Hello,

We need a push-and-go toy robot for children from three years up, to sell in supermarkets. The child presses it down, pushes it along the floor and lets go, and it runs on by itself. It has no batteries. We plan on 300,000 a year.

The character is a stocky white robot with red details, a drill for its right hand and a fist for its left. The head and both arms should turn by hand and stay where they are put. The colours must not chip or be sucked off.

One push at 0.5 m/s should carry it at least 1 m over a smooth floor, forwards or backwards. Children will lean on its head with up to 50 N while they push. Set down with its wheels already spinning, it must not fall on its back. It lives indoors among fluff, hair and small fingers, and it will fall off tables 850 mm high.

With its arms hanging it has to fit a display tray 105 mm wide, 75 mm deep and 135 mm high, and it may weigh 100 g at most. It must pass EN 71-1. We also have a rule of our own: a 90 N pull on the head or on either hand, in any direction, and nothing comes off.

The assembled toy, without its packaging, should cost us no more than 1.20 euros.

We have our own injection presses, pad printing and hand assembly lines. We buy springs, small motors, zinc castings, stampings, turned and headed metal parts, powder metal, vinyl, rubber, textiles, electronics and standard hardware from regular suppliers.

Kind regards,
Product manager, preschool toys

## Design

**What one push has to deliver**

The tray and the character lead me to a robot 120 mm tall and about 70 g. At 0.5 m/s its own movement holds only ½ × 0.07 × 0.5² = 0.009 J. If drag takes a tenth of its weight, 0.07 N, a run of 1 m needs 0.07 J. The push must therefore be stored.

A spring motor stores enough, but it winds one way and runs the other, and the brief wants both directions. A flywheel returns its energy whichever way it was spun.

**A small wheel turning fast**

The energy rises with the square of the speed, so I gear up 20 to 1. The 27 mm tyres turn at 37 rad/s and the flywheel at 741 rad/s, about 7,070 rpm. A steel disc 19 mm across and 5 mm thick, dished on both faces to keep the weight in the rim, has an inertia of about 3.7 × 10⁻⁷ kg m². That stores ½ × 3.7 × 10⁻⁷ × 741² = 0.10 J.

One 5 to 1 stage would save a gear but needs 16 times the inertia. At the same thickness that is a disc 38 mm across and about 29 g instead of 7 g. It would bring the toy to about 92 g, close to the limit, and take four times the metal, so two stages win.

The disc is pressed from iron powder round a core rod and sintered. Hole and rim then run true without machining, which matters at this speed.

**Gears that outlast the tyres' grip**

The stages are 32 to 8 teeth at module 0.6 and 40 to 8 at module 0.5. Both have centres of 12 mm, so the three shafts form a compact triangle and the flywheel sits beside the gears. The case is 20.4 mm wide, or 30 mm over its bearing tubes, and fits between the drive wheels.

I leave out a slip clutch, because the tyres can skid. The lean acts 2 mm in front of the parting plane, on a wheelbase of 34 mm, so the rear axle carries 50 × 18.5 / 34 = 27 N. With a grip of 0.8 the tyres slip at 27 × 0.8 × 13.5 = 290 mN m. That puts about 31 N on a slow tooth. With a face 7 mm wide, the bending stress is 31 / (7 × 0.6 × 0.32) = 23 MPa. At the fast stage's 2.5 mm it would be 65 MPa, about where acetal yields. The fast stage sees only 7 N.

The gears are moulded acetal. The case is polystyrene (HIPS), which is cheap and shrinks little and evenly, so the centres stay true. The shafts run in plain moulded holes with 0.15 mm of play. The flywheel's 1.5 mm shaft rubs at 0.56 m/s, which a greased hole should bear in short bursts. Bought bearings would not fit the price. The closed case keeps fluff and fingers out.

**From the head to the floor**

A child's lean must not pass through the friction joints or the screws. A pad under the head rests on the body's collar. Behind, a rib in each side of the rear shell stands over the axle's bearing tube. In front, a ledge bears on two pads of the floor plate, right over the front axle.

- Drive axle, 2 mm: 13.6 N × 5.4 mm / 0.785 mm³ = 94 MPa in bending at the wheel's bearing. Beside the gear, the tooth force, 33 N along its 20 degree line of action, adds 33 × 9.1 / 27.2 × 14.6 / 0.785 = 205 MPa. That makes up to about 300 MPa in bending, with 92 MPa of shear from half the torque on top.
- Front axle, 2 mm: 11.4 N × 3.1 mm / 0.785 mm³ = 45 MPa.
- Gear pin, 1.5 mm: about 250 MPa with the tooth force between its supports. Cold-drawn wire bears that.

These sums hold for a lean on the crown. A push backwards, or a hand at the back of the head, can bring all 50 N on to the rear axle. The tyres then slip at 50 × 0.8 × 13.5 = 540 mN m. A slow tooth bears its 42 MPa, but the gear pin rises to about 460 MPa and the drive axle to about 550 MPa in bending, too much to trust to C10C wire.

Spinning wheels that meet the floor lift the toes. A skid under each heel stands 1.5 mm above the floor and 14.9 mm behind the tyre's contact, so it touches down at about 6 degrees.

**A front and a back**

A left and right split would run a seam down the face and chest, and the relief there would not draw. I split body, head and arms into front and rear halves of white ABS with 1.4 mm walls. ABS gives gloss, toughness in falls and good screw bosses. A stepped seam hides the joint.

Paint would be simpler than separate red pieces, but it chips. Visor, chest insert, waist insert, drill and fist are therefore moulded in red ABS. The inserts are heat staked, and the other three are trapped between halves, so none of them needs a screw of its own.

**Joints that stay where they are put**

Rubber rings would give steady friction but add pieces and handling. Instead, flanged pegs on the arms and head lie in half-round seats in the two body shells. The seats are 0.08 mm tight. Above the waist the front shell stands 0.2 mm short, so the chest screws spring the shells on to the pegs. I estimate 21 N on each shoulder and a friction of 50 mN m. A 7 g arm with its centre 30 mm out needs 2 mN m.

Pulled at the shoulder, straight along the peg, 90 N is easy: inside its rounded edge the flange overlaps its bearing by 11 mm², which gives 8 MPa. A sideways pull on the fist, 46 mm below the shoulder, is not: 90 × 46 / 50 mm³ = 83 MPa in an 8 mm peg, about twice what ABS bears. The shoulder block leaves only 1.1 mm above the seat, so a thicker peg needs a bulkier shoulder. Before release the peg, its block and its bearings must be made strong enough for 90 N at the hand, at the price of heavier-looking shoulders.

**What the tools ask of the shapes**

At 300,000 a year every plastic piece is injection moulded. Most tools open in a straight line. The arms' parting sweeps back 5 mm to follow the forearm. Windows in the floor plate let the core reach the front bearings without a slide. The drill takes a core along its axis, and the drive wheels take two slides for the tyre's groove.

The two stepped shafts are headed from wire, since turning a collar from bar wastes most of the steel. The tyres are moulded TPE. Only the screws are bought as standard: seven 2.3 × 8 and four 2.3 × 6.

**Closing it up**

1. The axle gear, the flywheel and its pinion are pressed against collars on their shafts. They are laid in the case with the compound gear, which turns freely on its pin, and closed in with two screws. The wheels go on last, so the drive can be tried before it disappears.
2. The front axle slides sideways into the floor plate, its wheels are pressed on, and the drive unit is screwed down from above.
3. Head and arms close round the visor and the hands, with one screw each.
4. The chest and waist inserts are staked in the front body shell, and chassis, head and arms are laid in it. The rear shell follows, with four screws from behind.

The screws of body, head, arms and chassis can be undone for rework, but the pressed-on wheels keep the gear case shut. There are no cables.

**Check against the brief**

- Size: met, about 92 × 63 × 120 mm with the arms hanging, in a tray of 105 × 75 × 135 mm.
- Mass: met by estimate, about 70 g of the 100 g allowed. Ten grams more would still pass.
- 50 N lean: met by calculation for the teeth, at 42 MPa against about 65, and for the front axle, at 25 × 3.1 / 0.785 = 99 MPa with all 50 N on it. Gear pin and drive axle are not shown to bear all 50 N at the rear: before release both must be thicker or of stronger steel, and their stresses worked out again. Even with the lean on the crown the drive axle, at up to about 300 MPa in bending, has little margin and is to be tested, as is the wheels' grip on it. The axle gear's grip is a weak spot: with the loosest parts I estimate 280 mN m, just under the 290 at which the tyres slip with the lean on the crown, and about half the 540 at worst. Before release the knurl under this gear must stand higher, until the loosest parts hold 650, a fifth more than 540, because the tyres' grip of 0.8 is assumed; the stress in the gear's hub with the tightest parts has then to be worked out. To be tested.
- Run of 1 m both ways: to be tested. The 0.10 J leaves some margin over the assumed drag.
- Not falling on its back: to be tested. The skids catch it at 6 degrees.
- 90 N pull: missed at the shoulders when a hand is pulled sideways. I expect the shoulder block to start yielding near 30 N and the joint to give way near 60 N. A pull at the shoulder along the peg should hold. A pull along the arm acts 16 mm out from the shoulder and loads the block about as much as 30 N sideways, so the stronger shoulders must carry that too. It is to be tested, as are head and hands. The model doesn't yet have the stronger shoulders, the stronger drive axle and gear pin, or the higher knurl under the axle gear.
- Poses that stay: met by estimate. Friction after long use is to be tested.
- Colours: met, moulded through.
- Fluff, hair and fingers: met for the gears, which are enclosed. Hair can still wind round the axles beside the wheels, so that is to be tested.
- Falls from 850 mm and EN 71-1: to be tested.
- Volume: met, every process suits 300,000 a year.
- Cost: not costed. Pieces and hand assembly have to be priced against the 1.20 euros before release. Plain bearings, headed shafts, trapped hands and the screw-drawn clamp serve it.

design.py (build123d, millimetres) builds the pieces and their assembly, and ends with product, the parts list, where each made piece names the folder of its shop programs. Its other words: bodies: what moves as one, the first standing still; joins: how the copies of a body hold; joints: a tree, each at 0 in the pose drawn; holds_by: the pair that keeps a setting, or hand, or load; couples: gears, screws, belts and cables; rolls: how it runs on the floor; order: each copy with the way it comes from, and how far; show: about six seconds of the product at work; along: threaded on before the wire is fixed; yearly: how many are made in a year; spec: the ratings, loads, sizes and flows of such a product. Part 1 of 2:

FILE: design.py
"""Push-and-go toy robot: moulded ABS shells over a flywheel drive, with arms and head that are posed by hand."""

import math
from bisect import bisect
from functools import cache
from itertools import accumulate, pairwise

from build123d import *


FRONT, REAR = -1, 1  # the two sides of a parting, along y
UPRIGHT, FORWARD = Rot(0, -90, 0), Rot(0, 0, -90)  # turn an axis from +x to +z, and to -y
WALL = 1.4
DRAFT, BOSS_DRAFT, BORE_DRAFT = 1.5, 1, 0.6
GAP = 0.1  # round a piece that lies in another
WHEEL_TIGHT = 0.08  # interference of the PP wheels on their knurls
KNURL = 0.09  # gears and flywheel are bored to the size of their seats, and bitten by knurls whose crests are so much wider
PIN_TIGHT = 0.015  # interference of the compound gear's pin in the case
RELIEF, CHANNEL_DEPTH = 0.5, 0.45  # height of raised panels, and depth of sunk ones
# Shells meet in a stepped seam: a tongue on the rear half lies in a rebate of the front half
REBATE, TONGUE = (0.72, 0.8), (0.82, 0.7)  # how far each lies under the skin, and past the parting

# Body. Rows steer a loft: height, inner x, outer x, depth in front, depth behind
LEG = [(2, 6, 31.8, 29.4, 30, 2.5), (6.5, 4, 33.1, 32.3, 31.3, 2.6), (11.5, 4.4, 33, 31.2, 31.2, 2.7),
       (16.3, 5.6, 32, 28.5, 30.4, 2.6), (18.1, 6, 31.2, 23.5, 29.9, 2.4), (18.7, 6, 30.8, 15, 29.6, 2.5),
       (20.4, 6, 30.1, 14.2, 29, 2.7), (23.5, 6, 28, 13.4, 27.5, 2.8), (27, 6, 25.7, 12.6, 25, 2.9),
       (29.2, 6.1, 25.2, 12.3, 19.5, 2.9), (30.1, 6.9, 24.6, 11.6, 13.5, 2.8), (30.6, 10.5, 22, 8.5, 8.5, 2.7)]
KNEE = [(25, 8.6, 23.6, 10.2, 10.2, 2.5), (36, 8.6, 23.6, 10.2, 10.2, 2.5)]
THIGH = [(30.9, 10.5, 22, 8.5, 8.5, 2.3), (31.3, 7.1, 24.8, 11.9, 11.9, 2.2), (33.1, 4.7, 25.6, 13, 13, 2.2),
         (39, 4.9, 25, 12.6, 12.6, 2.2), (45, 6, 23.8, 10.6, 10.6, 2.2), (49, 8, 21.4, 7.2, 7.2, 2.2),
         (50.6, 11, 17.6, 3.6, 3.6, 2), (50.9, 13, 15.4, 1.4, 1.4, 2)]
PELVIS = [(35.6, -2, 2, 5, 4, 2.2), (36, -5, 5, 9.8, 8.5, 2.2), (40.5, -11.3, 11.3, 14, 11.5, 2.3),
          (46, -15.8, 15.8, 16.8, 13, 2.4), (50.6, -17.2, 17.2, 16.7, 13.4, 2.5), (53.2, -16.5, 16.5, 15.8, 12.8, 2.5),
          (54.3, -14.9, 14.9, 14.6, 11.8, 2.5), (54.6, -12, 12, 12, 9.5, 2.5)]
CHEST = [(49, -13, 13, 12.8, 10, 2.4), (54, -14, 14, 13.9, 10.8, 2.4), (60, -17.1, 17.1, 16.3, 12, 2.4),
         (66.5, -20.6, 20.6, 19, 13.6, 2.4), (74.5, -20.9, 20.9, 20.2, 14.2, 2.5), (81, -19.4, 19.4, 17.4, 13.2, 2.5),
         (84.9, -17.2, 17.2, 13.2, 10.8, 2.7), (85.5, -12, 12, 8.5, 7.5, 2.5), (85.8, -2.6, 2.6, 2.6, 2.6, 2)]
MOTOR_HUMP = [(1, -19, 19, 0, 31.1, 4), (18, -19, 19, 0, 31.8, 4), (30, -18, 18, 0, 27.5, 3.5),
              (37, -16, 16, 0, 19.5, 3), (39.8, -12, 12, 0, 11, 2.6), (40.3, -6, 6, 0, 4, 2)]
HEEL_FULLNESS = 3
SKIRT_Z = 5  # lower edge of the body
BODY_SEAM_Z = (10.8, 75.3)  # the stepped seam runs from the floor's groove to the shoulders' seats
SKID_AT, SKID_D = (18.5, 28.4, 1.5), (2.6, 4)  # tip of the skid under each heel, which stops the toy rearing at 6 degrees

# Joint discs in relief: x of the face, height, radius, lean of the face
ANKLE_DISC, KNEE_DISC, HIP_DISC = (34.8, 15.6, 6.5, 10), (27.4, 31.8, 4.9, 0), (25.9, 41.7, 5.2, 11)
FLANK_LUG = (18.7, 59.4, 2.7, -24)

# Panels between the legs. Outlines give the half at +x, upward: x, z, corner radius. Depths are at the floor and at the top
CROTCH_WALL, CROTCH_Y = [(14, 0, 0), (14, 42, 2)], 8.9
CROTCH_CHANNEL = [(2.1, 27, 0), (2.1, 39, 0)]
SHIN_WEB, SHIN_WEB_Y = [(13, 0.5, 0), (13, 28, 2)], (14.6, 10.4)
BOX, BOX_Y, BOX_EDGE = [(8.6, 12, 0), (7.4, 30.7, 1.8)], (16.6, 12.7), 1.2
BOX_CHANNEL = [(3.5, 14, 0), (3.5, 33, 0)]
SHELF, SHELF_Y = [(15, -1, 0), (15, 17.5, 1)], (24.4, 22.3)
HANDLE, HANDLE_Y = [(7.8, 16.6, 0), (6.1, 21.6, 1.2)], (18.6, 16.2)
HANDLE_SLOT = [(3.3, 17, 0), (3.3, 20.1, 0.3)]
SHELF_SLOT = [(5.1, 14.3, 0.5), (5.1, 15.9, 0.5)]
SHELF_PANEL = [(3.7, 3, 0), (4.2, 10, 3), (5.1, 12.8, 0.8)]

# Feet
INSTEP_X, INSTEP_W = 17.7, 6.8
INSTEP = [(-12.7, 17.6, 0), (-12.7, 22.9, 0), (-16.9, 22.6, 0.6), (-17.3, 21.1, 0.2), (-18.7, 21, 0.6), (-19.1, 19.7, 0.2), (-20.4, 19.6, 0.6), (-21.1, 17.3, 0)]  # y, z
ANKLE_GUARD_Z, ANKLE_GUARD_D = 17.6, 19
TOE_X = 18.5

# Torso
FLANK_PANEL = [(5.2, 53, 0), (25, 53, 0), (25, 70, 0), (19, 67, 4), (13.5, 61.4, 8), (5.8, 59.4, 3.5)]
SIDE_PANEL, FLANK_STEP = [(10.6, 52.6, 0), (26, 52.6, 0), (26, 69.3, 0), (19.4, 66.4, 4), (14.8, 60.6, 12)], 0.35  # each lies a step deeper
SHOULDER_X, SHOULDER_Z = 21, 83  # inner face of each arm, and its pivot
BLOCK_X, BLOCK_W, BLOCK_Z, BLOCK_R = 11.2, 11, (75.5, 88.2), 3
COLLAR_D, COLLAR_Z = 14, 86.1

# Red inserts
CHEST_INSERT = [(4.2, 73.5, 0), (5, 76, 3), (8.8, 81, 18), (15.3, 85, 0.8), (15.3, 88, 0)]
CHEST_EDGE = (15, 6.8, 12.5)  # its upper edge in plan: x and depth of the tips, depth in the middle
DOME_Z, DOME_R, DOME_Y, DOME_BALL = 72.2, 5.3, 21.4, 8.5
DOME_ARCH = [(3.7, 75.4, 0), (6, 78, 0), (6, 80, 0)]
DOME_CHEEK = [(1.4, 66, 0), (7, 66, 0), (7, 75.6, 0), (2.4, 71.9, 0.5)]
DISH_Y = 17.5
WAIST_INSERT = [(2.6, 37.7, 1), (7.4, 41.4, 2), (10.8, 52.3, 0.6)]
WAIST_RIBS, WAIST_RIB_W = [(48.6, 9), (46, 8), (43.3, 6.4)], 1.3  # height and length of each
POCKET = 1.25  # depth of the chest insert's seat
WAIST_FLOOR = (10.2, 12.3)  # depth of the waist seat's flat floor, at its foot and top
CHEST_STAKES = [(0, -16.2, DOME_Z), (0, -13.8, 79.2)]  # where each head bears
WAIST_STAKES = [(-4.5, -9.4, 47.3), (4.5, -9.4, 47.3)]
STAKE_D, STAKE_HEAD, STAKE_BOSS = 2.2, (3.6, 0.9), 4.8

# Head, about its centre
HEAD_Z, HEAD_R, HEAD_DEPTH, CHIN = 102.1, 17.5, 18.7, -15.7
CREST, CREST_H = [(3.9, 6.6, 1.5), (6, 10.1, 1), (9.2, 11.7, 2), (9.5, 22, 0)], 0.65
VISOR = [(2.9, -8.1, 0.5), (4.4, -9.5, 0.5), (10, -9.9, 0.8), (13.6, -4.6, 9), (13.2, 1.7, 0.8), (6.8, 5.3, 0.3), (6, 4.5, 0.3)]
VISOR_RIM = 1
VISOR_FLANGE, VISOR_BACK, VISOR_X = 1.1, 7, 14.1  # its flange's width, back face and flat ends
EAR_X, EAR_Z = 20.7, -0.7
EAR = [(13, 7.6, 0), (16.8, 7.2, 0.5), (17.1, 6.2, 0), (18.2, 6, 0.5), (18.4, 5.2, 0), (19.5, 5, 0.8)]  # x, radius, fillet

# Arms, about the shoulder, with the forearm along z
ARM_POSE = 16  # forward of plumb
ARM_X, ARM_Y = 15.8, 5  # axis of the forearm
BEND_Z = (-4, -16.5)  # between these the parting sweeps back to the forearm
SHOULDER = [(-15.3, 1.6, 3.6, -3.2, 6.2, 2.2), (-14.9, 0, 5.2, 1.5, 7.6, 2.8), (-11.5, 0, 9.2, 5.8, 9.2, 3), (-6, 0, 12.7, 8.2, 9.2, 3),
            (0, 0, 13, 8.5, 8.5, 2.8), (4.8, 0, 12.3, 6.8, 6.8, 2.6), (7.6, 1.4, 10, 3.9, 3.9, 2.3), (8.2, 5.4, 8, 1.2, 1.2, 2)]
ARMOUR, ARMOUR_H = [(2.6, -19, 0), (4.4, -19, 0), (9.4, -9.8, 12), (12.2, -1.6, 3), (17, 0.5, 0), (17, 13, 0), (2.6, 13, 0)], 0.6
STRIP, STRIP_H = [(3.7, -3.9, 2.8), (10.2, -3.9, 3), (11.4, 13, 0), (4.2, 13, 0)], 1.3
UPPER_ARM = [(-20, 11.4, 20.3, -0.6, 9.4, 2), (-16, 11, 20, -0.6, 9.4, 2), (-10.5, 9, 18.6, 0, 8.4, 2),
             (-5, 5, 14.8, 3.2, 5.6, 2), (-1.5, 4, 11, 3, 3.4, 2)]
SLEEVE, SLEEVE_H = [(5, -13.4, 0), (10.6, -13.4, 2), (14.2, -8, 6), (13.4, -3.6, 0), (5, -3.6, 0)], 0.9  # the upper arm comes out of it
CUFF_Z = -26.8
CUFF = [(CUFF_Z, 8.3, 0), (-20.2, 8.1, 2), (-16.8, 5, 0)]  # z, radius, fillet
CUFF_RIB, CUFF_RIB_H = [(2.4, CUFF_Z - 0.7, 0.5), (2.4, -24, 0), (1.8, -17.6, 0.5)], 0.8
LUG_X, LUG_W, CUFF_LUG_Z = 9.4, 3.4, -24.3
WRIST_Z = -39.1
FOREARM = [(WRIST_Z, 5.8, 0.5), (-37.2, 5.9, 0), (-33.6, 8.2, 7), (-27.3, 8.8, 14), (-21, 7.5, 5), (-18.7, 5.4, 0), (-17.2, 5.2, 0.7)]
ELBOW_BAND = [(-21, 6.6, 0), (-18.9, 6.3, 0.5)]
CHANNEL = [(0.8, -28.3, 0), (1.6, -27.2, 0.3), (2.1, -20.2, 0.3)]
WRIST_PANEL = [(3.1, -35.4, 0.6), (3.7, -31.4, 1.5), (1, -29, 0.6)]
FOREARM_DISC = (9.3, -27.7, 3, 0)

# Drill, from the cuff's rim: z, radius, fillet
DRILL = [(-27.4, 2.6, 0.4), (-23.3, 3.1, 0), (-21.9, 5.6, 0.5), (-18.9, 5.9, 0), (-18.6, 6.8, 0.3), (-15.6, 7, 0.3),
         (-15.3, 6.5, 0), (-10.8, 7.1, 0), (-10.3, 8.3, 0.4), (-7.3, 8.6, 0.3), (-7, 7.8, 0), (-0.2, 8.1, 0)]
DRILL_BORE = [(-25.7, 1.2), (-22.2, 1.6), (-20.6, 4.2), (-15, 4.8), (3, 5)]
FLUTES, FLUTE_BAND, FLUTE_D, FLUTE_DEPTH = 20, ((-15.1, 6.5), (-11, 7.1)), 2, 0.4
DRILL_LUG_Z, LUG_NICK_Z = -8.8, -4.4
DRILL_SHIELD, DRILL_FIELD = [(3.4, -7.5, 0), (5.3, -0.5, 0)], [(2.2, -6.8, 0), (4.2, 0.5, 0)]
STUDS, STUD_D = [(-2.1, -2), (0, -2), (2.1, -2), (-1.3, -3.9), (1.3, -3.9), (0, -5.6)], 1.3
DRILL_NECK_D, DRILL_FLANGE_D = 12, 13.3

# Fist, from the wrist: z, inner x, outer x, half depth at the ridge, half depth at the corners
FIST = [(-13.1, -1.8, 2, 4.4, 4), (-11.9, -3.9, 3.6, 5.8, 5), (-9.7, -4.5, 4.7, 5.9, 5), (-9.3, -4.9, 5.5, 6.7, 5.4), (-3.2, -5, 5.2, 6.6, 5.3), (-0.2, -4.6, 4.6, 4.9, 4)]
FINGERS, FINGER_PITCH, FINGER_W = 4, 2.5, 2.3
FINGER = [(-4.7, -12.2, 1.2), (0, -13.7, 1.5), (3.8, -12.3, 0.8), (4.6, -10.7, 0), (6.1, -9.6, 0.8), (5.2, -7, 0.8), (-5.5, -8.4, 0.8)]  # x, z
THUMB, THUMB_X = [(-7.2, -10.6, 1), (-4.3, -10.6, 1), (-4.3, -5, 1), (-7, -5, 1)], -4.6  # y, z
HEEL, HEEL_X = [(-1, -3.8, 1), (5, -3.8, 1), (4.2, -0.6, 1), (-1, -0.6, 1)], -6
PALM, PALM_X = [(-3.6, -10.2, 1.2), (3.6, -10.2, 1.2), (3.6, -3.1, 1.2), (-3.6, -3.1, 1.2)], 3  # cored hollow
FIST_STEM, FIST_FLANGE_D = (4.2, 6.2), 8.4

# Friction pivots: a flanged peg lies in two half-round seats, which the chest screws draw shut on it
NIP, PEG_PLAY, END_PLAY = 0.08, 0.2, 0.25  # a pair of seats is tight along the screws, and has play along the seam and the axis
# Above the waist the front half's edge and screw bosses stand short, so that only the seats meet. The screws spring the walls until the bosses close.
# They stand midway between neck and shoulders, so that the shells bow on to the neck as well as the two shoulder pegs
SLIT, SLIT_Z = 0.2, 55
FLANGE_T, ROOT_R, SEAT_L, SEAT_LEAD = 1.3, 0.6, 3.3, 0.5
PEG_D, STEM_D, PEG_FLANGE_D = 8, 5.2, 7.2  # the shoulder's peg is as thick as its block allows; its stem runs in a second bearing
PEG_RIB_X, PEG_RIB_T, PEG_WEB_Z = 14.4, 1.5, 77.6  # the rib of that bearing, and the lower edge of both seats
PEG_CORE = (2.6, -3.8, 4)  # the hollow in the peg: its diameter, and the x of its ends
PEG_ROOT = [(-2, -7, 0), (3.2, -7, 0), (3.2, 11, 0), (-2, 11, 0)]  # the arm's wall is thicker behind its peg
NECK_D, NECK_WALL, NECK_FLANGE_D = 11, 2, 13.6
SEAT_X, NECK_SEAT_Z = SHOULDER_X - GAP - SEAT_L, COLLAR_Z - SEAT_L  # inner faces of the seats

# Tapping screws 2.3, and dowels: each place is where boss meets boss
SCREW_D, SCREW_HEAD, LONG_SCREW, SHORT_SCREW = 2.3, (4.4, 1.9), 8, 6
PILOT_D, CLEAR_D, BOSS_D, WELL_D, WELL_WALL = 1.8, 2.5, 4.6, 4.8, 1
DOWEL_D, DOWEL_L, POST_D = 2, 3, 4
BODY_SCREWS = [(x * way, y, z) for x, y, z in ((9, -8, 73), (26.5, -9, 13.2)) for way in (-1, 1)]
BODY_PILOTS = (8.5, 14)  # depths in the chest and in the foot
BODY_DOWELS = [(-16.5, 0, 40), (16.5, 0, 40)]
HEAD_SCREWS, HEAD_DOWELS, VISOR_DOWELS = [(0, -4, 9.4)], [(-9, 0, 11.4), (9, 0, 11.4)], [(-7, 0, -3), (7, 0, -3)]
ARM_SCREW = {"drill": (ARM_X, ARM_Y, -19.9), "fist": (ARM_X, ARM_Y, -27.7)}
ARM_DOWELS = [(6.6, 0, 0.5)]

# Floor plate, and the groove that holds it
PLATE_Z, PLATE_T, LIP_T, LEDGE_T = 6.8, 1.2, 1.3, 1.2
LEDGE_X = {FRONT: -1, REAR: 12.4}  # in front, the ledge bears on the plate right across, over the front axle
LEDGE_WINDOW = [(14.8, -18, 0.5), (14.8, -34, 0), (28.5, -34, 0), (29, 0, 0), (28.4, 16, 8), (25.4, 27.8, 1)]  # it clears the stretched tyres when a push drags the plate back
FLOOR_WINDOW = [(9.3, -22.05, 0), (12.9, -26.9, 1.5), (19.6, -26.9, 1), (20, -13, 1), (28.4, -12, 2), (28.9, 0, 0), (28.3, 16, 8), (25.5, 26.1, 1)]
FRONT_Y, FRONT_WHEEL_D, FRONT_WHEEL_W, FRONT_WHEEL_X = -20.5, 11, 3.4, 17.1
STIRRUP_X, BEARING_W, PAD_H = 10.7, 2.2, 0.15
CHEEK_T, CHEEK_Z, CHEEK_FRONT = 1.2, 11.6, -17.4
AXLE_RIB_X, AXLE_RIB_T, AXLE_RIB_TOP = 13.7, 1.1, 28

# Flywheel drive. Its own frame has the axle as z and the robot's y and z as x and y
AXLE_Y, TYRE_D = 13.5, 27
AXLE_Z, FRONT_Z = TYRE_D / 2, FRONT_WHEEL_D / 2
AXLE_D, SHAFT_D, RUNNING = 2, 1.5, 0.15
DRIVE_AXLE_L, FRONT_AXLE_L, SHAFT_L, POINT = 44, 38, 23, 0.25
# Each stage: module, the wheel's teeth, the pinion's shift, and the tip radii of wheel and pinion.
# The teeth run free with their centres 0.2 closer, and overlap in turn with them 0.15 further apart: that is all the bearings' play
SLOW, FAST = (0.6, 32, 0.3, 10, 3.15), (0.5, 40, 0.35, 10.3, 2.65)
PINION_TEETH, BACKLASH, TIP_CLEARANCE = 8, 0.16, 0.25
CENTRES = SLOW[0] * (SLOW[1] + PINION_TEETH) / 2  # of both stages
SLOW_FACE, FAST_FACE = 7, 2.5  # at the tyres' full grip under a 50 N lean, 31 N bends a slow tooth to 23 MPa
FLYWHEEL_AT = Vector(-13, 1.2)
DISC_D, DISC_T, DISC_EDGE = 19, 5, 0.3
DISC_DISH, DISH_DEPTH = (2.4, 7), 1.2  # both faces are dished between these radii, which leaves the weight in the rim
WEB_T = 1.1  # of the drive wheels and the fast wheel
NOSE = (3, 0.2)  # the compound gear's thrust face: diameter and height
# Whatever is pressed on goes over a thinner end to a knurled seat, and stops on a collar: seat, collar, and the collar's thickness
DISC_SEAT, GEAR_SEAT = (2, 2.8, 0.6), (2.3, 3.6, 0.7)
DISC_Z, PINION_L, AXLE_GEAR_Z, HUB_D = -8.5, 3.5, 1, 4.6
FLOAT, PLANE_GAP = 0.2, 0.9  # end float each way, and the gap between the two wheels
CASE_GAP, CASE_RIM, CASE_Z, CASE_WALL = 0.4, 0.9, 9.2, 1
CASE_PIN_D, CASE_POST_D, EAR_T = 1.6, 3.4, 1.8
CASE_PINS_AT = ((12.5, 170), (12.3, 230))  # reach and angle from the compound gear, and from the axle
CASE_SCREWS_AT = ((14.2, 53), (12.4, 230))  # from the axle, and from the flywheel
TUBE_D, TUBE_Z, BEARING_L = 4.8, 15, 2.8
TABS, TAB_Y, TAB_T, TAB_W = (-26.9, 13.8), -1.5, 1.3, 3
RIM_D, RIM_T, RIM_FLANGE_D, WHEEL_W = 23.2, 1, 24.6, 6
TYRE_W, TYRE_EDGE, TYRE_STRETCH = 4.2, 0.9, 0.5


def faired(rows):
    """The smooth run that a list of rows steers."""
    for _ in range(5):
        cut = [tuple(u + (v - u) * t for u, v in zip(a, b)) for a, b in pairwise(rows) for t in (0.25, 0.75)]
        rows = [rows[0], *cut, rows[-1]]
    return rows


def spaced(rows, count):
    """Rows at even steps along the surface."""
    run = [0, *accumulate(math.hypot(b[0] - a[0], max(abs(v - u) for u, v in zip(a[1:4], b[1:4]))) for a, b in pairwise(rows))]
    out = []
    for k in range(count):
        s = run[-1] * k / (count - 1)
        i = min(bisect(run, s), len(rows) - 1)
        out.append(tuple(u + (v - u) * (s - run[i - 1]) / (run[i] - run[i - 1]) for u, v in zip(rows[i - 1], rows[i])))
    return out


def sunk(rows, inset):
    """The rows of the surface that lies inset below these (above them, if negative)."""
    low, high, way, out = rows[0][0], rows[-1][0], math.copysign(1, inset), []
    for row in rows:
        z = low + inset * 0.999 + (row[0] - low) * (1 - 1.998 * inset / (high - low))
        near = [(r, math.sqrt(inset**2 - (r[0] - z) ** 2)) for r in rows if abs(r[0] - z) < abs(inset)]
        x0, x1, depth = (way * sign * min(way * sign * r[i] - gain for r, gain in near) for i, sign in ((1, -1), (2, 1), (3, 1)))
        if x1 - x0 > 1 and depth > 0.5:
            out.append((z, x0, x1, depth, sum(r[4] for r, _ in near) / len(near)))
    return out


def oval(z, x0, x1, depth, fullness, y, side):
    """A level section, with its seam away from the side that is kept; square ones get draft on their flanks."""
    points, slope = [], (fullness - 2) * math.tan(math.radians(BOSS_DRAFT))
    for k in range(28):
        turn = 2 * math.pi * k / 28
        u, v = side * math.sin(turn), -side * math.cos(turn)
        reach = (abs(u) ** fullness + abs(v) ** fullness) ** (-1 / fullness)
        width = (x1 - x0) / 2 - slope * side * depth * v * reach
        points.append(((x0 + x1) / 2 + width * u * reach, y + depth * v * reach, z))
    return Face(Wire([Edge.make_spline(points, periodic=True, parameters=list(range(29)))]))


def flat_parting(z):
    return 0


def arm_parting(z):
    t = min(max((z - BEND_Z[0]) / (BEND_Z[1] - BEND_Z[0]), 0), 1)
    return ARM_Y * t * t * (3 - 2 * t)


def sculpt(rows, side, inset=0, parting=flat_parting, fullness=None, sections=26):
    """A body lofted up through rows, true on one side of its parting."""
    fine = [(z, x0, x1, (front if side == FRONT else back) - side * parting(z), fullness or n) for z, x0, x1, front, back, n in faired(rows)]
    fine = sunk(spaced(fine, 400), inset) if inset else fine
    with BuildPart() as lofted:
        loft([oval(*row, parting(row[0]), side) for row in spaced(fine, sections)])
    return lofted.part


def both(half):
    """A whole outline from its half at +x."""
    return [*half, *((-x, z, r) for x, z, r in reversed(half))]


def outline(corners, grow=0):
    """A face through corners (x, y, radius), given anticlockwise, and moved out by grow."""
    bends = []
    for a, b, c in zip([corners[-1], *corners], corners, [*corners[1:], corners[0]]):
        u, v = (Vector(b[:2]) - Vector(a[:2])).normalized(), (Vector(c[:2]) - Vector(b[:2])).normalized()
        corner = Vector(b[:2]) + Vector(u.Y + v.Y, -u.X - v.X) * (grow / (1 + u.dot(v)))
        radius = b[2] and max(b[2] + (grow if u.cross(v).Z > 0 else -grow), 0.2)
        turn = math.acos(min(u.dot(v), 1)) / 2
        back = radius * math.tan(turn)
        bends.append([corner - u * back, corner + (v - u).normalized() * (radius / math.cos(turn) - radius), corner + v * back] if radius else [corner])
    edges = []
    for bend, following in pairwise([*bends, bends[0]]):
        edges += [Edge.make_three_point_arc(*bend)] if len(bend) == 3 else []
        edges.append(Edge.make_line(bend[-1], following[0]))
    return Face(Wire(edges))


def prism(corners, side, start, end, grow=0, true_at=0, draft=DRAFT):
    """A front outline drawn from one depth to another on that side; it narrows outward by draft."""
    slope = math.tan(math.radians(draft))
    with BuildPart() as drawn:
        loft([Plane.XZ.offset(-side * depth) * outline(corners, grow - slope * (depth - true_at)) for depth in (start, end)], ruled=True)
    return drawn.part


def block(half, depths, side, inset=0, edge=0):
    """A panel that stands out from the parting; its face leans back, and has rounded edges."""
    low, high = depths
    face = Plane((0, side * low, 0), x_dir=(1, 0, 0), z_dir=(0, side * abs(half[-1][1]), low - high)).offset(-inset)
    with BuildPart() as panel:
        add(prism(both(half), side, 0, low + 2, -inset, high))
        split(bisect_by=face, keep=Keep.BOTTOM)
        if edge > inset:
            front = panel.faces().filter_by(face).sort_by(Axis((0, 0, 0), (0, side, 0)))[-1]
            fillet(front.edges().filter_by(lambda e: e.center().Z > half[0][1] + 1 + inset), edge - inset)
    return panel.part


def turned(profile, place, side=FRONT):
    """A body of revolution from points (along, radius, fillet), about the x of its place; its seam is away from that side."""
    with BuildPart() as body:
        revolve(outline([(p[0], -side * p[1], p[2] if len(p) > 2 else 0) for p in profile]), Axis.X)
    return place * body.part


def disc(sizes, side, inset=0, length=6):
    """A joint disc on a flank: a rounded rim and a crowned middle."""
    x, z, r, lean = sizes
    rim = [(0.2 - length, 0), (-length, r + 0.2), (-0.6, r, 0.16 * r), (-0.5, 0.66 * r), (-0.15, 0.6 * r), (0, 0)]  # a step for the ring groove
    hollow = [(-length - 1.2, 0), (-length - 1, r - inset), (-inset - 0.7, r - inset - 0.2), (-inset - 0.4, 0)]
    return turned(hollow if inset else rim, Pos(x, 0, z) * Rot(0, -lean, 0), side)


def half(shape, side):
    """What lies on one side of y = 0."""
    with BuildPart() as kept:
        add(shape)
        split(bisect_by=Plane.XZ, keep=Keep.TOP if side == FRONT else Keep.BOTTOM)
    return kept.part


def outboard(shape):
    """What lies at +x."""
    with BuildPart() as kept:
        add(shape)
        split(bisect_by=Plane.YZ, keep=Keep.TOP)
    return kept.part


def mirrored(shape):
    """A whole body from its half at +x."""
    return shape.solid().fuse(shape.solid().mirror(Plane.YZ), glue=True)


def common(a, b):
    with BuildPart() as shared:
        add(a)
        add(b, mode=Mode.INTERSECT)
    return shared.part


def less(a, *others):
    with BuildPart() as left:
        add(a)
        add(others, mode=Mode.SUBTRACT)
    return left.part


def pair(shape):
    """A feature and its mirror image."""
    return [shape, shape.mirror(Plane.YZ)]


def raised(patch, surface, radius, facing=(0, 1, 0)):
    """A panel in relief: what a patch takes of a surface, with its edge rounded."""
    with BuildPart() as panel:
        add(common(patch, surface))
        crown = max(panel.faces().filter_by(GeomType.PLANE, reverse=True), key=lambda f: f.area * abs(f.normal_at().dot(Vector(facing))))
        flanks = [f for f in panel.faces() if f != crown and not (f.is_planar and abs(f.center().Y) < 1.5)]
        fillet([e for f in flanks for e in f.edges() if e in crown.edges()], radius)
    return panel.part


def rod(at, way, d, length, draft=0):
    """A pin, boss or bore from a point; it widens along its way by draft."""
    wide = d + 2 * length * math.tan(math.radians(draft))
    plane = Plane(at, z_dir=way)
    return Solid.make_cone(d / 2, wide / 2, length, plane) if draft else Solid.make_cylinder(d / 2, length, plane)


def well_tube(at, length, wall=WELL_WALL):
    return rod(at, (0, 1, 0), WELL_D + 2 * wall, length, BORE_DRAFT)


def on_parting(shape, parting):
    """The faces that lie in a parting."""
    return [face for face in shape.faces() if all(abs(p.Y - parting(p.Z)) < 0.001 for edge in face.edges() for p in (edge @ 0, edge @ 0.4))]


def seam_room(side, form, zone, posts, parting=flat_parting):
    """The room of the rebate (front) or the tongue (rear). form: the front half at an inset; the step keeps to a zone, and clear of the posts."""
    inset, depth = REBATE if side == FRONT else TONGUE
    play = 0 if side == FRONT else 1.5 * GAP
    with BuildPart() as room:
        add([Solid.extrude(Pos(0, 1, 0) * face, (0, -1 - depth, 0)) for face in on_parting(form(inset), parting)])
        add(prism(zone, FRONT, -10, 10, -play, draft=0), mode=Mode.INTERSECT)
        add([rod((x, -10, z), (0, 1, 0), d + 2 * (GAP + play), 20) for (x, _, z), d in posts], mode=Mode.SUBTRACT)
    return room.part


def posts_of(screws, dowels):
    return [(at, WELL_D + 2 * WELL_WALL) for at in screws] + [(at, POST_D) for at in dowels]


def shelled(skin, room, side, screws, dowels, pilots, seam, socket=DOWEL_L + 1.5, parting=flat_parting):
    """A half shell. The front one has screw bosses, sockets and a rebate; the rear one has sunk wells, dowels and a tongue."""
    way = (0, side, 0)
    bosses = [rod(at, way, BOSS_D, 45, BOSS_DRAFT) if side == FRONT else well_tube(at, 45) for at in screws]
    posts = [rod(at, way, POST_D if side == FRONT else DOWEL_D + 1, 40, BOSS_DRAFT) for at in dowels]
    with BuildPart() as shell:
        add(skin)
        add(less(room, *bosses, *posts), mode=Mode.SUBTRACT)
        if side == FRONT:
            add(seam, mode=Mode.SUBTRACT)
            holes = [rod(at, way, PILOT_D, pilot, -BORE_DRAFT) for at, pilot in zip(screws, pilots)]
            holes += [rod(at, way, DOWEL_D + GAP, socket, -BORE_DRAFT) for at in dowels]
        else:
            lands = [land for face in on_parting(shell.part, parting) for solid in seam.solids() if (cut := face & solid) for land in cut.faces()]
            add([Solid.extrude(land, (0, -TONGUE[1], 0)) for land in lands])
            add([dowel(at) for at in dowels] + [well_tube((x, y, z), -y) for x, y, z in screws if y < 0])
            holes = [rod((x, y + WALL, z), way, WELL_D, 45, BORE_DRAFT) for x, y, z in screws] + [rod(at, way, CLEAR_D, WALL + 1) for at in screws]
        add(holes, mode=Mode.SUBTRACT)
    return shell.part


def dowel(at):
    return turned([(-0.5, 0), (-0.5, DOWEL_D / 2), (DOWEL_L - 0.4, DOWEL_D / 2 - 0.03), (DOWEL_L, DOWEL_D / 2 - 0.3), (DOWEL_L, 0)], Pos(at) * FORWARD)


def peg(d, flange_d, pad_d, root, seat, place, side, hollow=0, stem=None):
    """A pivot peg along x, from the thrust pad at its root down to a flange that lies behind the seat. stem: its diameter, and where it begins."""
    face = seat - END_PLAY
    end, r, pad = face - FLANGE_T, d / 2, pad_d / 2
    tip = [(end, hollow)] if hollow else [(end, 0), (end, r / 2)]
    shank = [(face, stem[0] / 2, 0.2), (stem[1], stem[0] / 2, 0.2), (stem[1] + 0.04, r, 0.3)] if stem else [(face, r, 0.2)]
    return turned([*tip, (end + 0.1, flange_d / 2, 0.3), (face - 0.04, flange_d / 2, 0.3), *shank,
                   (root, r, ROOT_R), (root + 0.02, pad), (root + 1, pad), (root + 1, hollow)], place, side)


# ---------------------------------------------------------------- body

@cache
def leg(side, inset=0):
    return half(sculpt(LEG, side, inset, fullness=HEEL_FULLNESS if side == REAR else None, sections=36), side)


@cache
def chest(side, inset=0):
    return half(sculpt(CHEST, side, inset, sections=34), side)


@cache
def pelvis(side, inset=0):
    return half(sculpt(PELVIS, side, inset), side)


def shoulder_block(side, inset=0):
    """The block that carries a shoulder."""
    end = SHOULDER_X - GAP
    corners = [(BLOCK_X, BLOCK_Z[0], 0), (end, BLOCK_Z[0], 0), (end, BLOCK_Z[1], 0), (BLOCK_X, BLOCK_Z[1], 0)]
    with BuildPart() as body:
        add(prism(corners, side, 0, BLOCK_W / 2 - inset, -inset, draft=1))
        fillet(body.faces().sort_by(Axis.Y)[0 if side == FRONT else -1].edges().filter_by(Axis.X, tolerance=2), BLOCK_R - inset)
        if not inset:
            fillet(body.faces().sort_by(Axis.X)[0].edges().filter_by(lambda e: abs(e.center().Y) > 0.1), 1.2)
    return body.part


def instep_block():
    """The ribbed block on a foot."""
    x0, x1 = INSTEP_X - INSTEP_W / 2, INSTEP_X + INSTEP_W / 2
    with BuildPart() as ribbed:
        loft([Plane.YZ.offset(x) * outline(INSTEP, grow) for x, grow in ((x0 - 0.5, -0.9), (x0 + 0.3, 0), (x1 - 0.3, 0), (x1 + 0.5, -0.9))], ruled=True)
        add(prism([(x0 - 0.3, 16, 0), (x1 + 0.3, 16, 0), (x1 + 0.1, 24, 0), (x0 - 0.1, 24, 0)], FRONT, 10, 23, true_at=17), mode=Mode.INTERSECT)
    return ribbed.part


def limb(side, inset):
    """The leg at +x, from the toe to the hip."""
    with BuildPart() as whole:
        add(leg(side, inset))
        if not inset:
            guard = turned([(TOE_X, 0), (TOE_X, ANKLE_GUARD_D / 2), (40, ANKLE_GUARD_D / 2), (40, 0)], Pos(0, 0, ANKLE_GUARD_Z), side)
            add(raised(guard, leg(side, -RELIEF), 0.6, facing=(1, 0, 0)))
            if side == FRONT:
                add(instep_block())
        elif side == FRONT:
            (y, top, _), x0, x1 = INSTEP[2], INSTEP_X - INSTEP_W / 2, INSTEP_X + INSTEP_W / 2
            add(prism([(x0, 12, 0), (x1, 12, 0), (x1, top, 0), (x0, top, 0)], side, 6, -y - inset, -inset, -y))
        add(half(sculpt(KNEE, side, inset, sections=2), side))
        add(half(sculpt(THIGH, side, inset), side))
        add([half(disc(sizes, side, inset, length), side) for sizes, length in ((ANKLE_DISC, 7), (KNEE_DISC, 7), (HIP_DISC, 5))])
    return whole.part


def behind_chest_edge(grow=0):
    """What lies behind the chest insert's upper edge, which curves round the neck."""
    x, tips, middle = CHEST_EDGE
    radius = (x**2 + (middle - tips) ** 2) / (2 * (middle - tips))
    return rod((0, radius - middle, DOME_Z - 20), (0, 0, 1), 2 * (radius - grow), 50)


def chest_patch(grow, dome_grow=0, draft=0):
    """The chest insert's outline, drawn through the chest."""
    with BuildPart() as patch:
        add(prism(both(CHEST_INSERT), FRONT, 2, 24, grow, 9, -draft))
        add(rod((0, -13, DOME_Z), (0, -1, 0), 2 * (DOME_R + grow + dome_grow), 11, draft))
        add(behind_chest_edge(grow), mode=Mode.SUBTRACT)
    return patch.part


def waist_floor():
    """The flat floor of the waist insert's seat; its normal points out."""
    (low, high), z0, z1 = WAIST_FLOOR, WAIST_INSERT[0][1], WAIST_INSERT[-1][1]
    return Plane((0, -low, z0), x_dir=(1, 0, 0), z_dir=(0, z0 - z1, low - high))


def waist_patch(grow, inset=0, draft=BOSS_DRAFT):
    """The waist insert's outline, drawn out from the floor of its seat."""
    with BuildPart() as patch:
        add(prism(both(WAIST_INSERT), FRONT, 5, 20, grow, WAIST_FLOOR[1], draft))
        split(bisect_by=waist_floor().offset(-inset), keep=Keep.TOP)
    return patch.part


def torso(side, inset):
    """Chest and pelvis at +x, with the seat of the chest insert."""
    with BuildPart() as whole:
        add(outboard(chest(side, inset)))
        for k, panel in enumerate((FLANK_PANEL, SIDE_PANEL)):
            add(less(prism(panel, side, -1, 22, inset, 12, -DRAFT), chest(side, inset + (k + 1) * FLANK_STEP)), mode=Mode.SUBTRACT)
        if not inset:
            collar = [(COLLAR_Z - 1.3, 0), (COLLAR_Z - 1.2, COLLAR_D / 2), (COLLAR_Z, COLLAR_D / 2), (COLLAR_Z, 0)]
            add([half(disc(FLANK_LUG, side, length=3.1), side), outboard(half(turned(collar, UPRIGHT, side), side))])
        add(shoulder_block(side, inset))
        if side == FRONT:
            add(less(chest_patch(GAP + inset, inset, BORE_DRAFT), chest(side, POCKET + inset)), mode=Mode.SUBTRACT)
            if not inset:
                dish = [(DISH_Y, 0), (DISH_Y, DOME_R - 1), (DISH_Y + 3, DOME_R + 4), (DISH_Y + 3, 0)]
                add(less(turned(dish, Pos(0, 0, DOME_Z - 0.4) * FORWARD), chest(side, POCKET - 0.2)), mode=Mode.SUBTRACT)
        add(outboard(pelvis(side, inset)))
    return whole.part


def shelf_depth(z):
    return SHELF_Y[0] + (SHELF_Y[1] - SHELF_Y[0]) * z / SHELF[-1][1]


def centre_panels(side, inset):
    """What closes the gap between the legs."""
    with BuildPart() as panels:
        add(block(CROTCH_WALL, (CROTCH_Y, CROTCH_Y), side, inset))
        if side == REAR:
            add(half(sculpt(MOTOR_HUMP, side, inset), side))
        else:
            floor = CROTCH_Y - CHANNEL_DEPTH - inset
            add(prism(both(CROTCH_CHANNEL), side, floor, floor + CHANNEL_DEPTH + 0.2, inset, floor + CHANNEL_DEPTH, -30), mode=Mode.SUBTRACT)
            channel = less(prism(both(BOX_CHANNEL), side, 4, 20, inset, 13, -DRAFT), block(BOX, BOX_Y, side, inset + CHANNEL_DEPTH, BOX_EDGE))
            box = less(block(BOX, BOX_Y, side, inset, BOX_EDGE), channel)
            add([block(SHIN_WEB, SHIN_WEB_Y, side, inset), box, block(SHELF, SHELF_Y, side, inset, 0.8)])
        if side == FRONT and not inset:
            add(less(block(HANDLE, HANDLE_Y, side, edge=0.5), prism(both(HANDLE_SLOT), side, HANDLE_Y[1] - 1, 17.9, true_at=HANDLE_Y[1], draft=-12)))
            add(block(SHELF_PANEL, (SHELF_Y[0] + RELIEF, shelf_depth(SHELF_PANEL[-1][1]) + RELIEF), side, edge=0.5))
            slot_y = shelf_depth(SHELF_SLOT[1][1])
            add(prism(both(SHELF_SLOT), side, slot_y - 0.35, slot_y + 0.6, true_at=slot_y, draft=-25), mode=Mode.SUBTRACT)
    return panels.part


def layer(side, low, high, rise=(1, 1), x=(-40, 40)):
    """A level layer of the base; its two faces have draft, up or down."""
    far, lift = side * 40, 40 * math.tan(math.radians(BORE_DRAFT))
    with BuildPart() as slab:
        with BuildSketch(Plane.YZ.offset(x[0])):
            Polygon((-side, low), (0, low), (far, low + lift * rise[0]), (far, high + lift * rise[1]), (0, high), (-side, high), align=None)
        extrude(amount=x[1] - x[0], dir=(1, 0, 0))
    return slab.part


@cache
def body_form(side, inset=0):
    """The quarter of the body at +x on one side, as a solid; with an inset, the room in it."""
    seat = [waist_patch(GAP + inset, inset, -BOSS_DRAFT)] if side == FRONT else []
    with BuildPart() as form:
        add(torso(side, inset))
        add(outboard(centre_panels(side, inset)))
        add(limb(side, inset))
        add([*seat, layer(side, -3, SKIRT_Z + inset * LIP_T / WALL)], mode=Mode.SUBTRACT)
    return form.part


def pivot_seat(mouth, way, d, length, side):
    """A half seat, from its chamfered mouth inward. Its centre lies past the parting: the peg drops in freely, and is nipped as the shells close."""
    r = (d + PEG_PLAY) / 2
    place = Plane(Vector(mouth) - (0, side * (PEG_PLAY + NIP) / 2, 0), x_dir=way, z_dir=Vector(way).cross(Vector(0, 1, 0))).location
    return turned([(-GAP, 0), (-GAP, r + SEAT_LEAD + GAP), (SEAT_LEAD, r), (length, r), (length, 0)], place, side)


def body_openings(side):
    """The floor's window, the seat of the neck, and the two bearings of the shoulder at +x."""
    with BuildPart() as window:
        extrude(Pos(0, 0, SKIRT_Z - 2) * outline(both(FLOOR_WINDOW)), PLATE_Z - SKIRT_Z + 2.5, dir=(0, 0, 1))
    rib_face = PEG_RIB_X + PEG_RIB_T
    return [window.part, pivot_seat((0, 0, COLLAR_Z), (0, 0, -1), NECK_D, SEAT_L + 1, side),
            pivot_seat((SHOULDER_X - GAP, 0, SHOULDER_Z), (-1, 0, 0), PEG_D, SEAT_L + 0.5, side),
            rod((rib_face + GAP, 0, SHOULDER_Z), (1, 0, 0), PEG_D + 2 * PEG_PLAY, SEAT_X - rib_face - 2 * GAP),
            rod((PEG_RIB_X - 0.5, 0, SHOULDER_Z), (1, 0, 0), STEM_D + PEG_PLAY, PEG_RIB_T + 1)]


def body_webs(side):
    """The walls of the pivots' seats and, behind, the rib that takes a hand's push straight down to the axle's bearing."""
    top, reach = BLOCK_Z[1] + 2, NECK_FLANGE_D / 2 + 1
    webs = [prism([(x0, PEG_WEB_Z, 0), (x1, PEG_WEB_Z, 0), (x1, top, 0), (x0, top, 0)], side, -1, 25, draft=-BORE_DRAFT)
            for x0, x1 in ((SEAT_X, SHOULDER_X + 2), (PEG_RIB_X, PEG_RIB_X + PEG_RIB_T))]
    webs.append(prism(both([(reach, NECK_SEAT_Z, 0), (reach, top, 0)]), side, -1, 25, draft=-BOSS_DRAFT))
    if side == REAR:
        x0, x1, foot = AXLE_RIB_X - AXLE_RIB_T / 2, AXLE_RIB_X + AXLE_RIB_T / 2, AXLE_Z + TUBE_D / 2 + GAP / 2
        rib = [(x0, foot, 0), (x1, foot, 0), (x1, AXLE_RIB_TOP, 0), (x0, AXLE_RIB_TOP, 0)]
        webs.append(prism(rib, side, AXLE_Y - TUBE_D / 2, 35, true_at=AXLE_Y, draft=-BOSS_DRAFT))
    return webs


def at_plus_x(places):
    return [at for at in places if at[0] >= 0]


def body_seam(side):
    zone = both([(40, z, 0) for z in BODY_SEAM_Z])
    return seam_room(side, lambda inset: body_form(FRONT, inset), zone, posts_of(at_plus_x(BODY_SCREWS), at_plus_x(BODY_DOWELS)))


def clamp_slit():
    """What the front half stands short by at +x: along its edge above the waist, and at the chest screw's boss."""
    x, y, z = BODY_SCREWS[1]
    edge = prism([(-1, SLIT_Z, 0), (30, SLIT_Z, 0), (30, 95, 0), (-1, 95, 0)], FRONT, -1, SLIT, draft=0)
    return [edge, rod((x, y - SLIT, z), (0, 1, 0), BOSS_D + 2 * GAP, 1)]


def heel_skid():
    (tip, root), height = SKID_D, SKIRT_Z + LIP_T * 0.7 - SKID_AT[2]
    return turned([(0, 0), (0.1, tip / 2, 0.9), (height, root / 2), (height, 0)], Pos(SKID_AT) * Rot(0, 0, 90) * UPRIGHT)


def body_shell(side):
    ledge_z = PLATE_Z + PLATE_T + 0.4
    with BuildPart() as ledge:
        add(layer(side, ledge_z, ledge_z + LEDGE_T, (-1, 1), (LEDGE_X[side], 40)))
        extrude(Pos(0, 0, PLATE_Z) * outline(both(LEDGE_WINDOW)), 5, dir=(0, 0, 1), mode=Mode.SUBTRACT)
    stakes = at_plus_x(CHEST_STAKES + WAIST_STAKES) if side == FRONT else []
    room = less(body_form(side, WALL), ledge.part, *body_webs(side), *(rod(at, (0, -1, 0), STAKE_BOSS, 6, DRAFT) for at in stakes))
    with BuildPart() as shell:
        add(shelled(body_form(side), room, side, at_plus_x(BODY_SCREWS), at_plus_x(BODY_DOWELS), BODY_PILOTS, body_seam(side), 9))
        if side == REAR:
            add(heel_skid())
        else:
            add(clamp_slit(), mode=Mode.SUBTRACT)
        add(body_openings(side) + [rod((x, y + 1, z), (0, -1, 0), STAKE_D + 2 * GAP, 9) for x, y, z in stakes], mode=Mode.SUBTRACT)
    return mirrored(shell.part)


def make_front_body():
    return body_shell(FRONT)


def make_rear_body():
    return body_shell(REAR)


def stake(at, staked):
    """A post with its head melted over, or as it leaves the mould."""
    d, h = STAKE_HEAD
    head = turned([(0, 0), (0, d / 2), (-h / 2, d / 2 - 0.1), (-h, STAKE_D / 2), (-h, 0)], Pos(at) * FORWARD)
    return head if staked else rod(at, (0, 1, 0), STAKE_D, head.volume / (math.pi * STAKE_D**2 / 4))


def make_chest_insert(staked=True):
    """A curved plate with an arched rib and a round dome with two sunk cheeks."""
    axis, centre = Pos(0, 0, DOME_Z) * FORWARD, Pos(0, DOME_BALL - DOME_Y, DOME_Z) * Rot(0, 0, 90)
    with BuildPart() as cheeks:
        add(pair(prism(DOME_CHEEK, FRONT, 16, 23, draft=0)))
        with Locations(centre):
            Sphere(DOME_BALL - 0.2, mode=Mode.SUBTRACT)
    with BuildPart() as dome:
        with Locations(centre):
            Sphere(DOME_BALL)
        add(turned([(15, 0), (15, DOME_R - 0.1), (23, DOME_R - 0.1), (23, 0)], axis), mode=Mode.INTERSECT)
        add(cheeks.part, mode=Mode.SUBTRACT)
    ring = turned([(17, DOME_R + 0.1), (17, DOME_R + 1.5), (21, DOME_R + 1), (21, DOME_R + 0.6)], axis)
    arch = common(common(ring, prism(both(DOME_ARCH), FRONT, 14, 24, draft=0)), chest(FRONT, -0.35))
    posts = [rod(at, (0, -1, 0), STAKE_D, 8) for at in CHEST_STAKES]
    with BuildPart() as insert:
        add(common(chest_patch(0), chest(FRONT, 0.08)))
        add([dome.part, arch])
        add(less(chest(FRONT, POCKET - 0.04), *posts), mode=Mode.SUBTRACT)
        add([stake(at, staked) for at in CHEST_STAKES])
    return insert.part

def make_waist_insert(staked=True):
    """A hollow shield with three ribs."""
    r = WAIST_RIB_W / 2
    posts = [rod(at, (0, -1, 0), STAKE_D, 6.5, BORE_DRAFT) for at in WAIST_STAKES]
    with BuildPart() as insert:
        add(raised(waist_patch(0), pelvis(FRONT, -0.25), 0.5))
        for z, length in WAIST_RIBS:
            rib = prism(both([(length / 2, z - r, r - 0.1), (length / 2, z + r, r - 0.1)]), FRONT, WAIST_FLOOR[1] + 0.5, 20, draft=0)
            add(raised(rib, pelvis(FRONT, -0.75), 0.3))
        add(common(waist_patch(-POCKET, 1), pelvis(FRONT, POCKET)), mode=Mode.SUBTRACT)
        add([*posts, *(stake(at, staked) for at in WAIST_STAKES)])
    return insert.part


# ---------------------------------------------------------------- head

@cache
def ball(side, inset=0):
    """Half of the helmet's ball."""
    with BuildPart() as helmet:
        with BuildSketch(Plane.YZ):
            Ellipse(HEAD_DEPTH - inset, HEAD_R - inset)
            with Locations((side * HEAD_DEPTH, -HEAD_R)):
                Rectangle(2 * HEAD_DEPTH, 2 * HEAD_R, mode=Mode.INTERSECT)
        revolve(axis=Axis.Y)
    return helmet.part


def visor_patch(grow, start=5):
    return prism(both(VISOR), FRONT, start, 22, grow, draft=0)


@cache
def head_form(side, inset=0):
    """One side of the head as a solid; with an inset, the room in it."""
    (root, r, _), (last, small, _) = EAR[0], EAR[-1]
    ear = [(root, 0), *EAR, (EAR_X - 0.2, small - 1.8, 2.5), (EAR_X, 0)]
    hollow = [(root - 1, 0), (root - 1, r - inset), (last - inset, small - inset + 0.3), (EAR_X - inset - 0.3, 0)]
    under = [(-25, 0), (-25, 15), (CHIN + inset + 0.3, 15), (CHIN + inset - 0.1, 0)]
    with BuildPart() as form:
        add(ball(side, inset))
        add(pair(half(turned(hollow if inset else ear, Pos(0, 0, EAR_Z), side), side)))
        add(turned(under, UPRIGHT, side), mode=Mode.SUBTRACT)
        if not inset:
            add(raised(prism(both(CREST), side, 0, 21, true_at=14), ball(side, -CREST_H), 0.9))
            if side == FRONT:
                add(raised(visor_patch(VISOR_RIM, 6), ball(side, -0.25), 0.2))
    return form.part


def neck_bore():
    return rod((0, 0, CHIN - 7), (0, 0, 1), NECK_D - 2 * NECK_WALL + 2 * GAP, 10)


def head_seam(side):
    zone = both([(25, CHIN + 2.5, 0), (25, 25, 0)])
    return seam_room(side, lambda inset: head_form(FRONT, inset), zone, posts_of(HEAD_SCREWS, HEAD_DOWELS + VISOR_DOWELS))


def head_shell(side):
    dowels = HEAD_DOWELS + (VISOR_DOWELS if side == REAR else [])
    with BuildPart() as shell:
        add(shelled(head_form(side), head_form(side, WALL), side, HEAD_SCREWS, dowels, [LONG_SCREW], head_seam(side)))
        add(half(peg(NECK_D, NECK_FLANGE_D, COLLAR_D - 2 * GAP, COLLAR_Z - HEAD_Z, NECK_SEAT_Z - HEAD_Z, UPRIGHT, side, NECK_D / 2 - NECK_WALL), side))
        add(neck_bore(), mode=Mode.SUBTRACT)
        if side == FRONT:
            add(visor_patch(GAP), mode=Mode.SUBTRACT)
    return shell.part


def make_front_head():
    return head_shell(FRONT)


def make_rear_head():
    return head_shell(REAR)


def make_visor():
    """Its flange lies behind the window's edge, and two posts reach back to the rear shell's dowels."""
    posts = [rod(at, (0, -1, 0), POST_D, 20, BORE_DRAFT) for at in VISOR_DOWELS]
    with BuildPart() as visor:
        add(common(visor_patch(0, VISOR_BACK), ball(FRONT, 0.15)))
        add(common(visor_patch(VISOR_FLANGE, VISOR_BACK), ball(FRONT, WALL + 0.05)))
        Box(2 * VISOR_X, 2 * HEAD_DEPTH, 2 * HEAD_R, mode=Mode.INTERSECT)
        add(ball(FRONT, WALL + 1.15), mode=Mode.SUBTRACT)
        add(common(visor_patch(-1.1), ball(FRONT, WALL + 0.3)), mode=Mode.SUBTRACT)
        add([common(post, ball(FRONT, WALL / 2)) for post in posts])
        add([rod(at, (0, -1, 0), DOWEL_D + GAP, 12, -BORE_DRAFT) for at in VISOR_DOWELS], mode=Mode.SUBTRACT)
    return visor.part


# ---------------------------------------------------------------- arms: both are drawn toward +x, and the right one is mirrored

FOREARM_AXIS = Pos(ARM_X, ARM_Y, 0)


@cache
def shoulder(side, inset=0):
    return sculpt(SHOULDER, side, inset, arm_parting)


def beyond_parting(side):
    """All that lies past an arm's parting, for the half on that side."""
    top, low = BEND_Z
    with BuildPart() as rest:
        with BuildSketch(Plane.YZ.offset(-50)):
            with BuildLine():
                Bezier((0, top), (0, (2 * top + low) / 3), (ARM_Y, (top + 2 * low) / 3), (ARM_Y, low))
                Polyline((ARM_Y, low), (ARM_Y, -90), (-side * 50, -90), (-side * 50, 50), (0, 50), (0, top))
            make_face()
        extrude(amount=120, dir=(1, 0, 0))
    return rest.part


def barrel(profile, side, inset=0):
    """A turned part of the forearm, from points (z, radius, fillet); both ends are crowned, for draft."""
    low, high = profile[0][0] + inset, profile[-1][0] - inset
    rim = [(min(max(z, low + 0.3 * k), high - 0.3 * (len(profile) - 1 - k)), r - inset, 0 if inset else f) for k, (z, r, f) in enumerate(profile)]
    return turned([(low - 0.1, 0), *rim, (high + 0.1, 0)], FOREARM_AXIS * UPRIGHT, side)


def wider(profile, by):
    return [(z, r + by, f) for z, r, f in profile]


@cache
def upper_arm(side, inset=0):
    """Shoulder and upper arm, with their armour."""
    with BuildPart() as form:
        add(shoulder(side, inset))
        add(sculpt(UPPER_ARM, side, inset, arm_parting, sections=12))
        if not inset:
            add(common(prism(ARMOUR, side, -7, 14), shoulder(side, -ARMOUR_H)))
            add(raised(prism(STRIP, side, -0.5, 14), shoulder(side, -STRIP_H), 0.5))
            add(common(prism(SLEEVE, side, -7, 14), sculpt(UPPER_ARM, side, -SLEEVE_H, arm_parting, sections=12)))
    return form.part


def arm_form(hand, side, inset=0):
    """An arm as a solid; with an inset, the room in it."""
    with BuildPart() as form:
        add(upper_arm(side, inset))
        add(barrel(CUFF if hand == "drill" else FOREARM, side, inset))
    return form.part


def arm_skin(hand, side):
    def on_forearm(half_outline, start, draft):
        return FOREARM_AXIS * prism(both(half_outline), side, start, 9.5, true_at=8.3, draft=draft)

    with BuildPart() as skin:
        add(arm_form(hand, side))
        if hand == "drill":
            rib = barrel(wider([(CUFF_Z - 2, CUFF[0][1], 0), *CUFF[1:]], CUFF_RIB_H), side)
            add(less(common(on_forearm(CUFF_RIB, 2, DRAFT), rib), rod((ARM_X, ARM_Y, CUFF_Z - 3), (0, 0, 1), DRILL_FLANGE_D + 1, 3.6)))
            add(FOREARM_AXIS * block([(LUG_X, CUFF_Z + 0.1, 0), (LUG_X, CUFF_LUG_Z, 0.6)], (LUG_W / 2, LUG_W / 2), side, edge=0.5))
        else:
            add([barrel(ELBOW_BAND, side), *(FOREARM_AXIS * lug for lug in pair(half(disc(FOREARM_DISC, side, length=2.4), side)))])
            if side == FRONT:
                add(less(on_forearm(CHANNEL, 6.2, -22), barrel(wider(FOREARM, -0.4), side)), mode=Mode.SUBTRACT)
                add(common(on_forearm(WRIST_PANEL, 4, 15), barrel(wider(FOREARM, 0.35), side)))
        add(beyond_parting(side), mode=Mode.SUBTRACT)
    return skin.part


def wrist_seat(hand):
    """The opening that holds the hand's stem."""
    if hand == "drill":
        return rod((ARM_X, ARM_Y, CUFF_Z - 0.5), (0, 0, 1), DRILL_NECK_D + GAP, WALL + 1)
    with BuildPart() as seat:
        with Locations((ARM_X, ARM_Y, WRIST_Z + WALL / 2)):
            Box(FIST_STEM[0] + GAP, FIST_STEM[1] + GAP, WALL + 1)
    return seat.part


def peg_core():
    d, start, end = PEG_CORE
    return turned([(start, 0), (start + 0.1, d / 2, 0.8), (end, d / 2), (end, 0)], Rot(90, 0, 0))


def arm_seam(hand, side):
    """It runs from above the wrist to the thick wall behind the peg."""
    low, (x, z, _) = (CUFF_Z if hand == "drill" else WRIST_Z) + 2.5, PEG_ROOT[1]
    zone = [(-2, low, 0), (30, low, 0), (30, 15, 0), (x + 0.5, 15, 0), (x + 0.5, z - 0.5, 0), (-2, z - 0.5, 0)]
    return seam_room(side, lambda inset: less(arm_form(hand, FRONT, inset), beyond_parting(FRONT)), zone, posts_of([ARM_SCREW[hand]], ARM_DOWELS), arm_parting)


def arm_shell(hand, side):
    room = less(arm_form(hand, side, WALL), prism(PEG_ROOT, side, -3, 14, draft=-BOSS_DRAFT))
    stem = (STEM_D, PEG_RIB_X + PEG_RIB_T + END_PLAY - SHOULDER_X)
    with BuildPart() as shell:
        add(shelled(arm_skin(hand, side), room, side, [ARM_SCREW[hand]], ARM_DOWELS, [SHORT_SCREW - WALL + 0.7], arm_seam(hand, side), parting=arm_parting))
        add(half(peg(PEG_D, PEG_FLANGE_D, PEG_D + 2 * (ROOT_R + GAP), -GAP / 2, PEG_RIB_X - SHOULDER_X, Pos(), side, stem=stem), side))
        add([wrist_seat(hand), peg_core()], mode=Mode.SUBTRACT)
        if hand == "drill":
            mirror(about=Plane.YZ, mode=Mode.REPLACE)
    return shell.part


def make_right_arm_front():
    return arm_shell("drill", FRONT)


def make_right_arm_rear():
    return arm_shell("drill", REAR)


def make_left_arm_front():
    return arm_shell("fist", FRONT)


def make_left_arm_rear():
    return arm_shell("fist", REAR)


def drill_bore(grow=0):
    return turned([(DRILL_BORE[0][0] - grow, 0), *((z, r + grow) for z, r in DRILL_BORE), (DRILL_BORE[-1][0], 0)], UPRIGHT)


def flute(turn):
    """One flute of the drill, open along the pull of its half of the mould."""
    with BuildPart() as cutter:
        for z, band in FLUTE_BAND:
            at = band + FLUTE_D / 2 - FLUTE_DEPTH
            with BuildSketch(Plane.XY.offset(z)):
                with Locations((at * math.cos(turn), at * math.sin(turn) + math.copysign(0.5, math.sin(turn)))):
                    SlotCenterToCenter(1, FLUTE_D, rotation=90)
        loft(ruled=True)
    return cutter.part


def make_drill():
    """About its axis, with the cuff's rim at z = 0."""
    tip, (top, r, _) = DRILL[0][0], DRILL[-1]
    under, neck, flange = WALL + GAP, DRILL_NECK_D / 2, DRILL_FLANGE_D / 2
    stem = [(top + 0.05, neck), (under, neck), (under + 0.05, flange), (under + 1.1, flange), (under + 1.2, 0)]
    with BuildPart() as drill:
        add(turned([(tip - 0.1, 0), *DRILL, *stem], Rot(0, 0, 90) * UPRIGHT))
        for side in (FRONT, REAR):
            # Two lugs, and a field of studs between slanted ribs
            add(block([(LUG_X, DRILL_LUG_Z, 0.6), (LUG_X, top - 0.1, 0.6)], (LUG_W / 2, LUG_W / 2), side, edge=0.5))
            add(common(prism(both(DRILL_SHIELD), side, 3, 10, true_at=8), turned([(-9, 0), (-9, r + 0.3), (0, r + 0.6), (0, 0)], UPRIGHT, side)))
            floor = turned([(-9, 0), (-9, r - 0.2), (1, r + 0.1), (1, 0)], UPRIGHT, side)
            add(less(prism(both(DRILL_FIELD), side, 3, 10, true_at=8, draft=-DRAFT), floor), mode=Mode.SUBTRACT)
            stud = [(r - 1, 0), (r - 1, STUD_D / 2), (r + 0.4, STUD_D / 2 - 0.1, 0.4), (r + 0.4, 0)]
            add([turned(stud, Pos(x, 0, z) * Rot(0, 0, 90 * side)) for x, z in STUDS])
            # The cuff's rib drops into this notch, and keeps the drill from turning
            notch = prism(both([(x + GAP, z - CUFF_Z - GAP, 0) for x, z, _ in CUFF_RIB[:2]]), side, 2, 10, true_at=8, draft=-BORE_DRAFT)
            add(less(notch, rod((0, 0, -2), (0, 0, 1), DRILL_FLANGE_D + 0.6, 6)), mode=Mode.SUBTRACT)
        add(pair(rod((LUG_X + 0.3, -LUG_W, LUG_NICK_Z), (0, 1, 0), 1.2, 2 * LUG_W)), mode=Mode.SUBTRACT)
        add([flute(math.radians((k + 0.5) * 360 / FLUTES)) for k in range(FLUTES)], mode=Mode.SUBTRACT)
        add(drill_bore(), mode=Mode.SUBTRACT)
    return drill.part
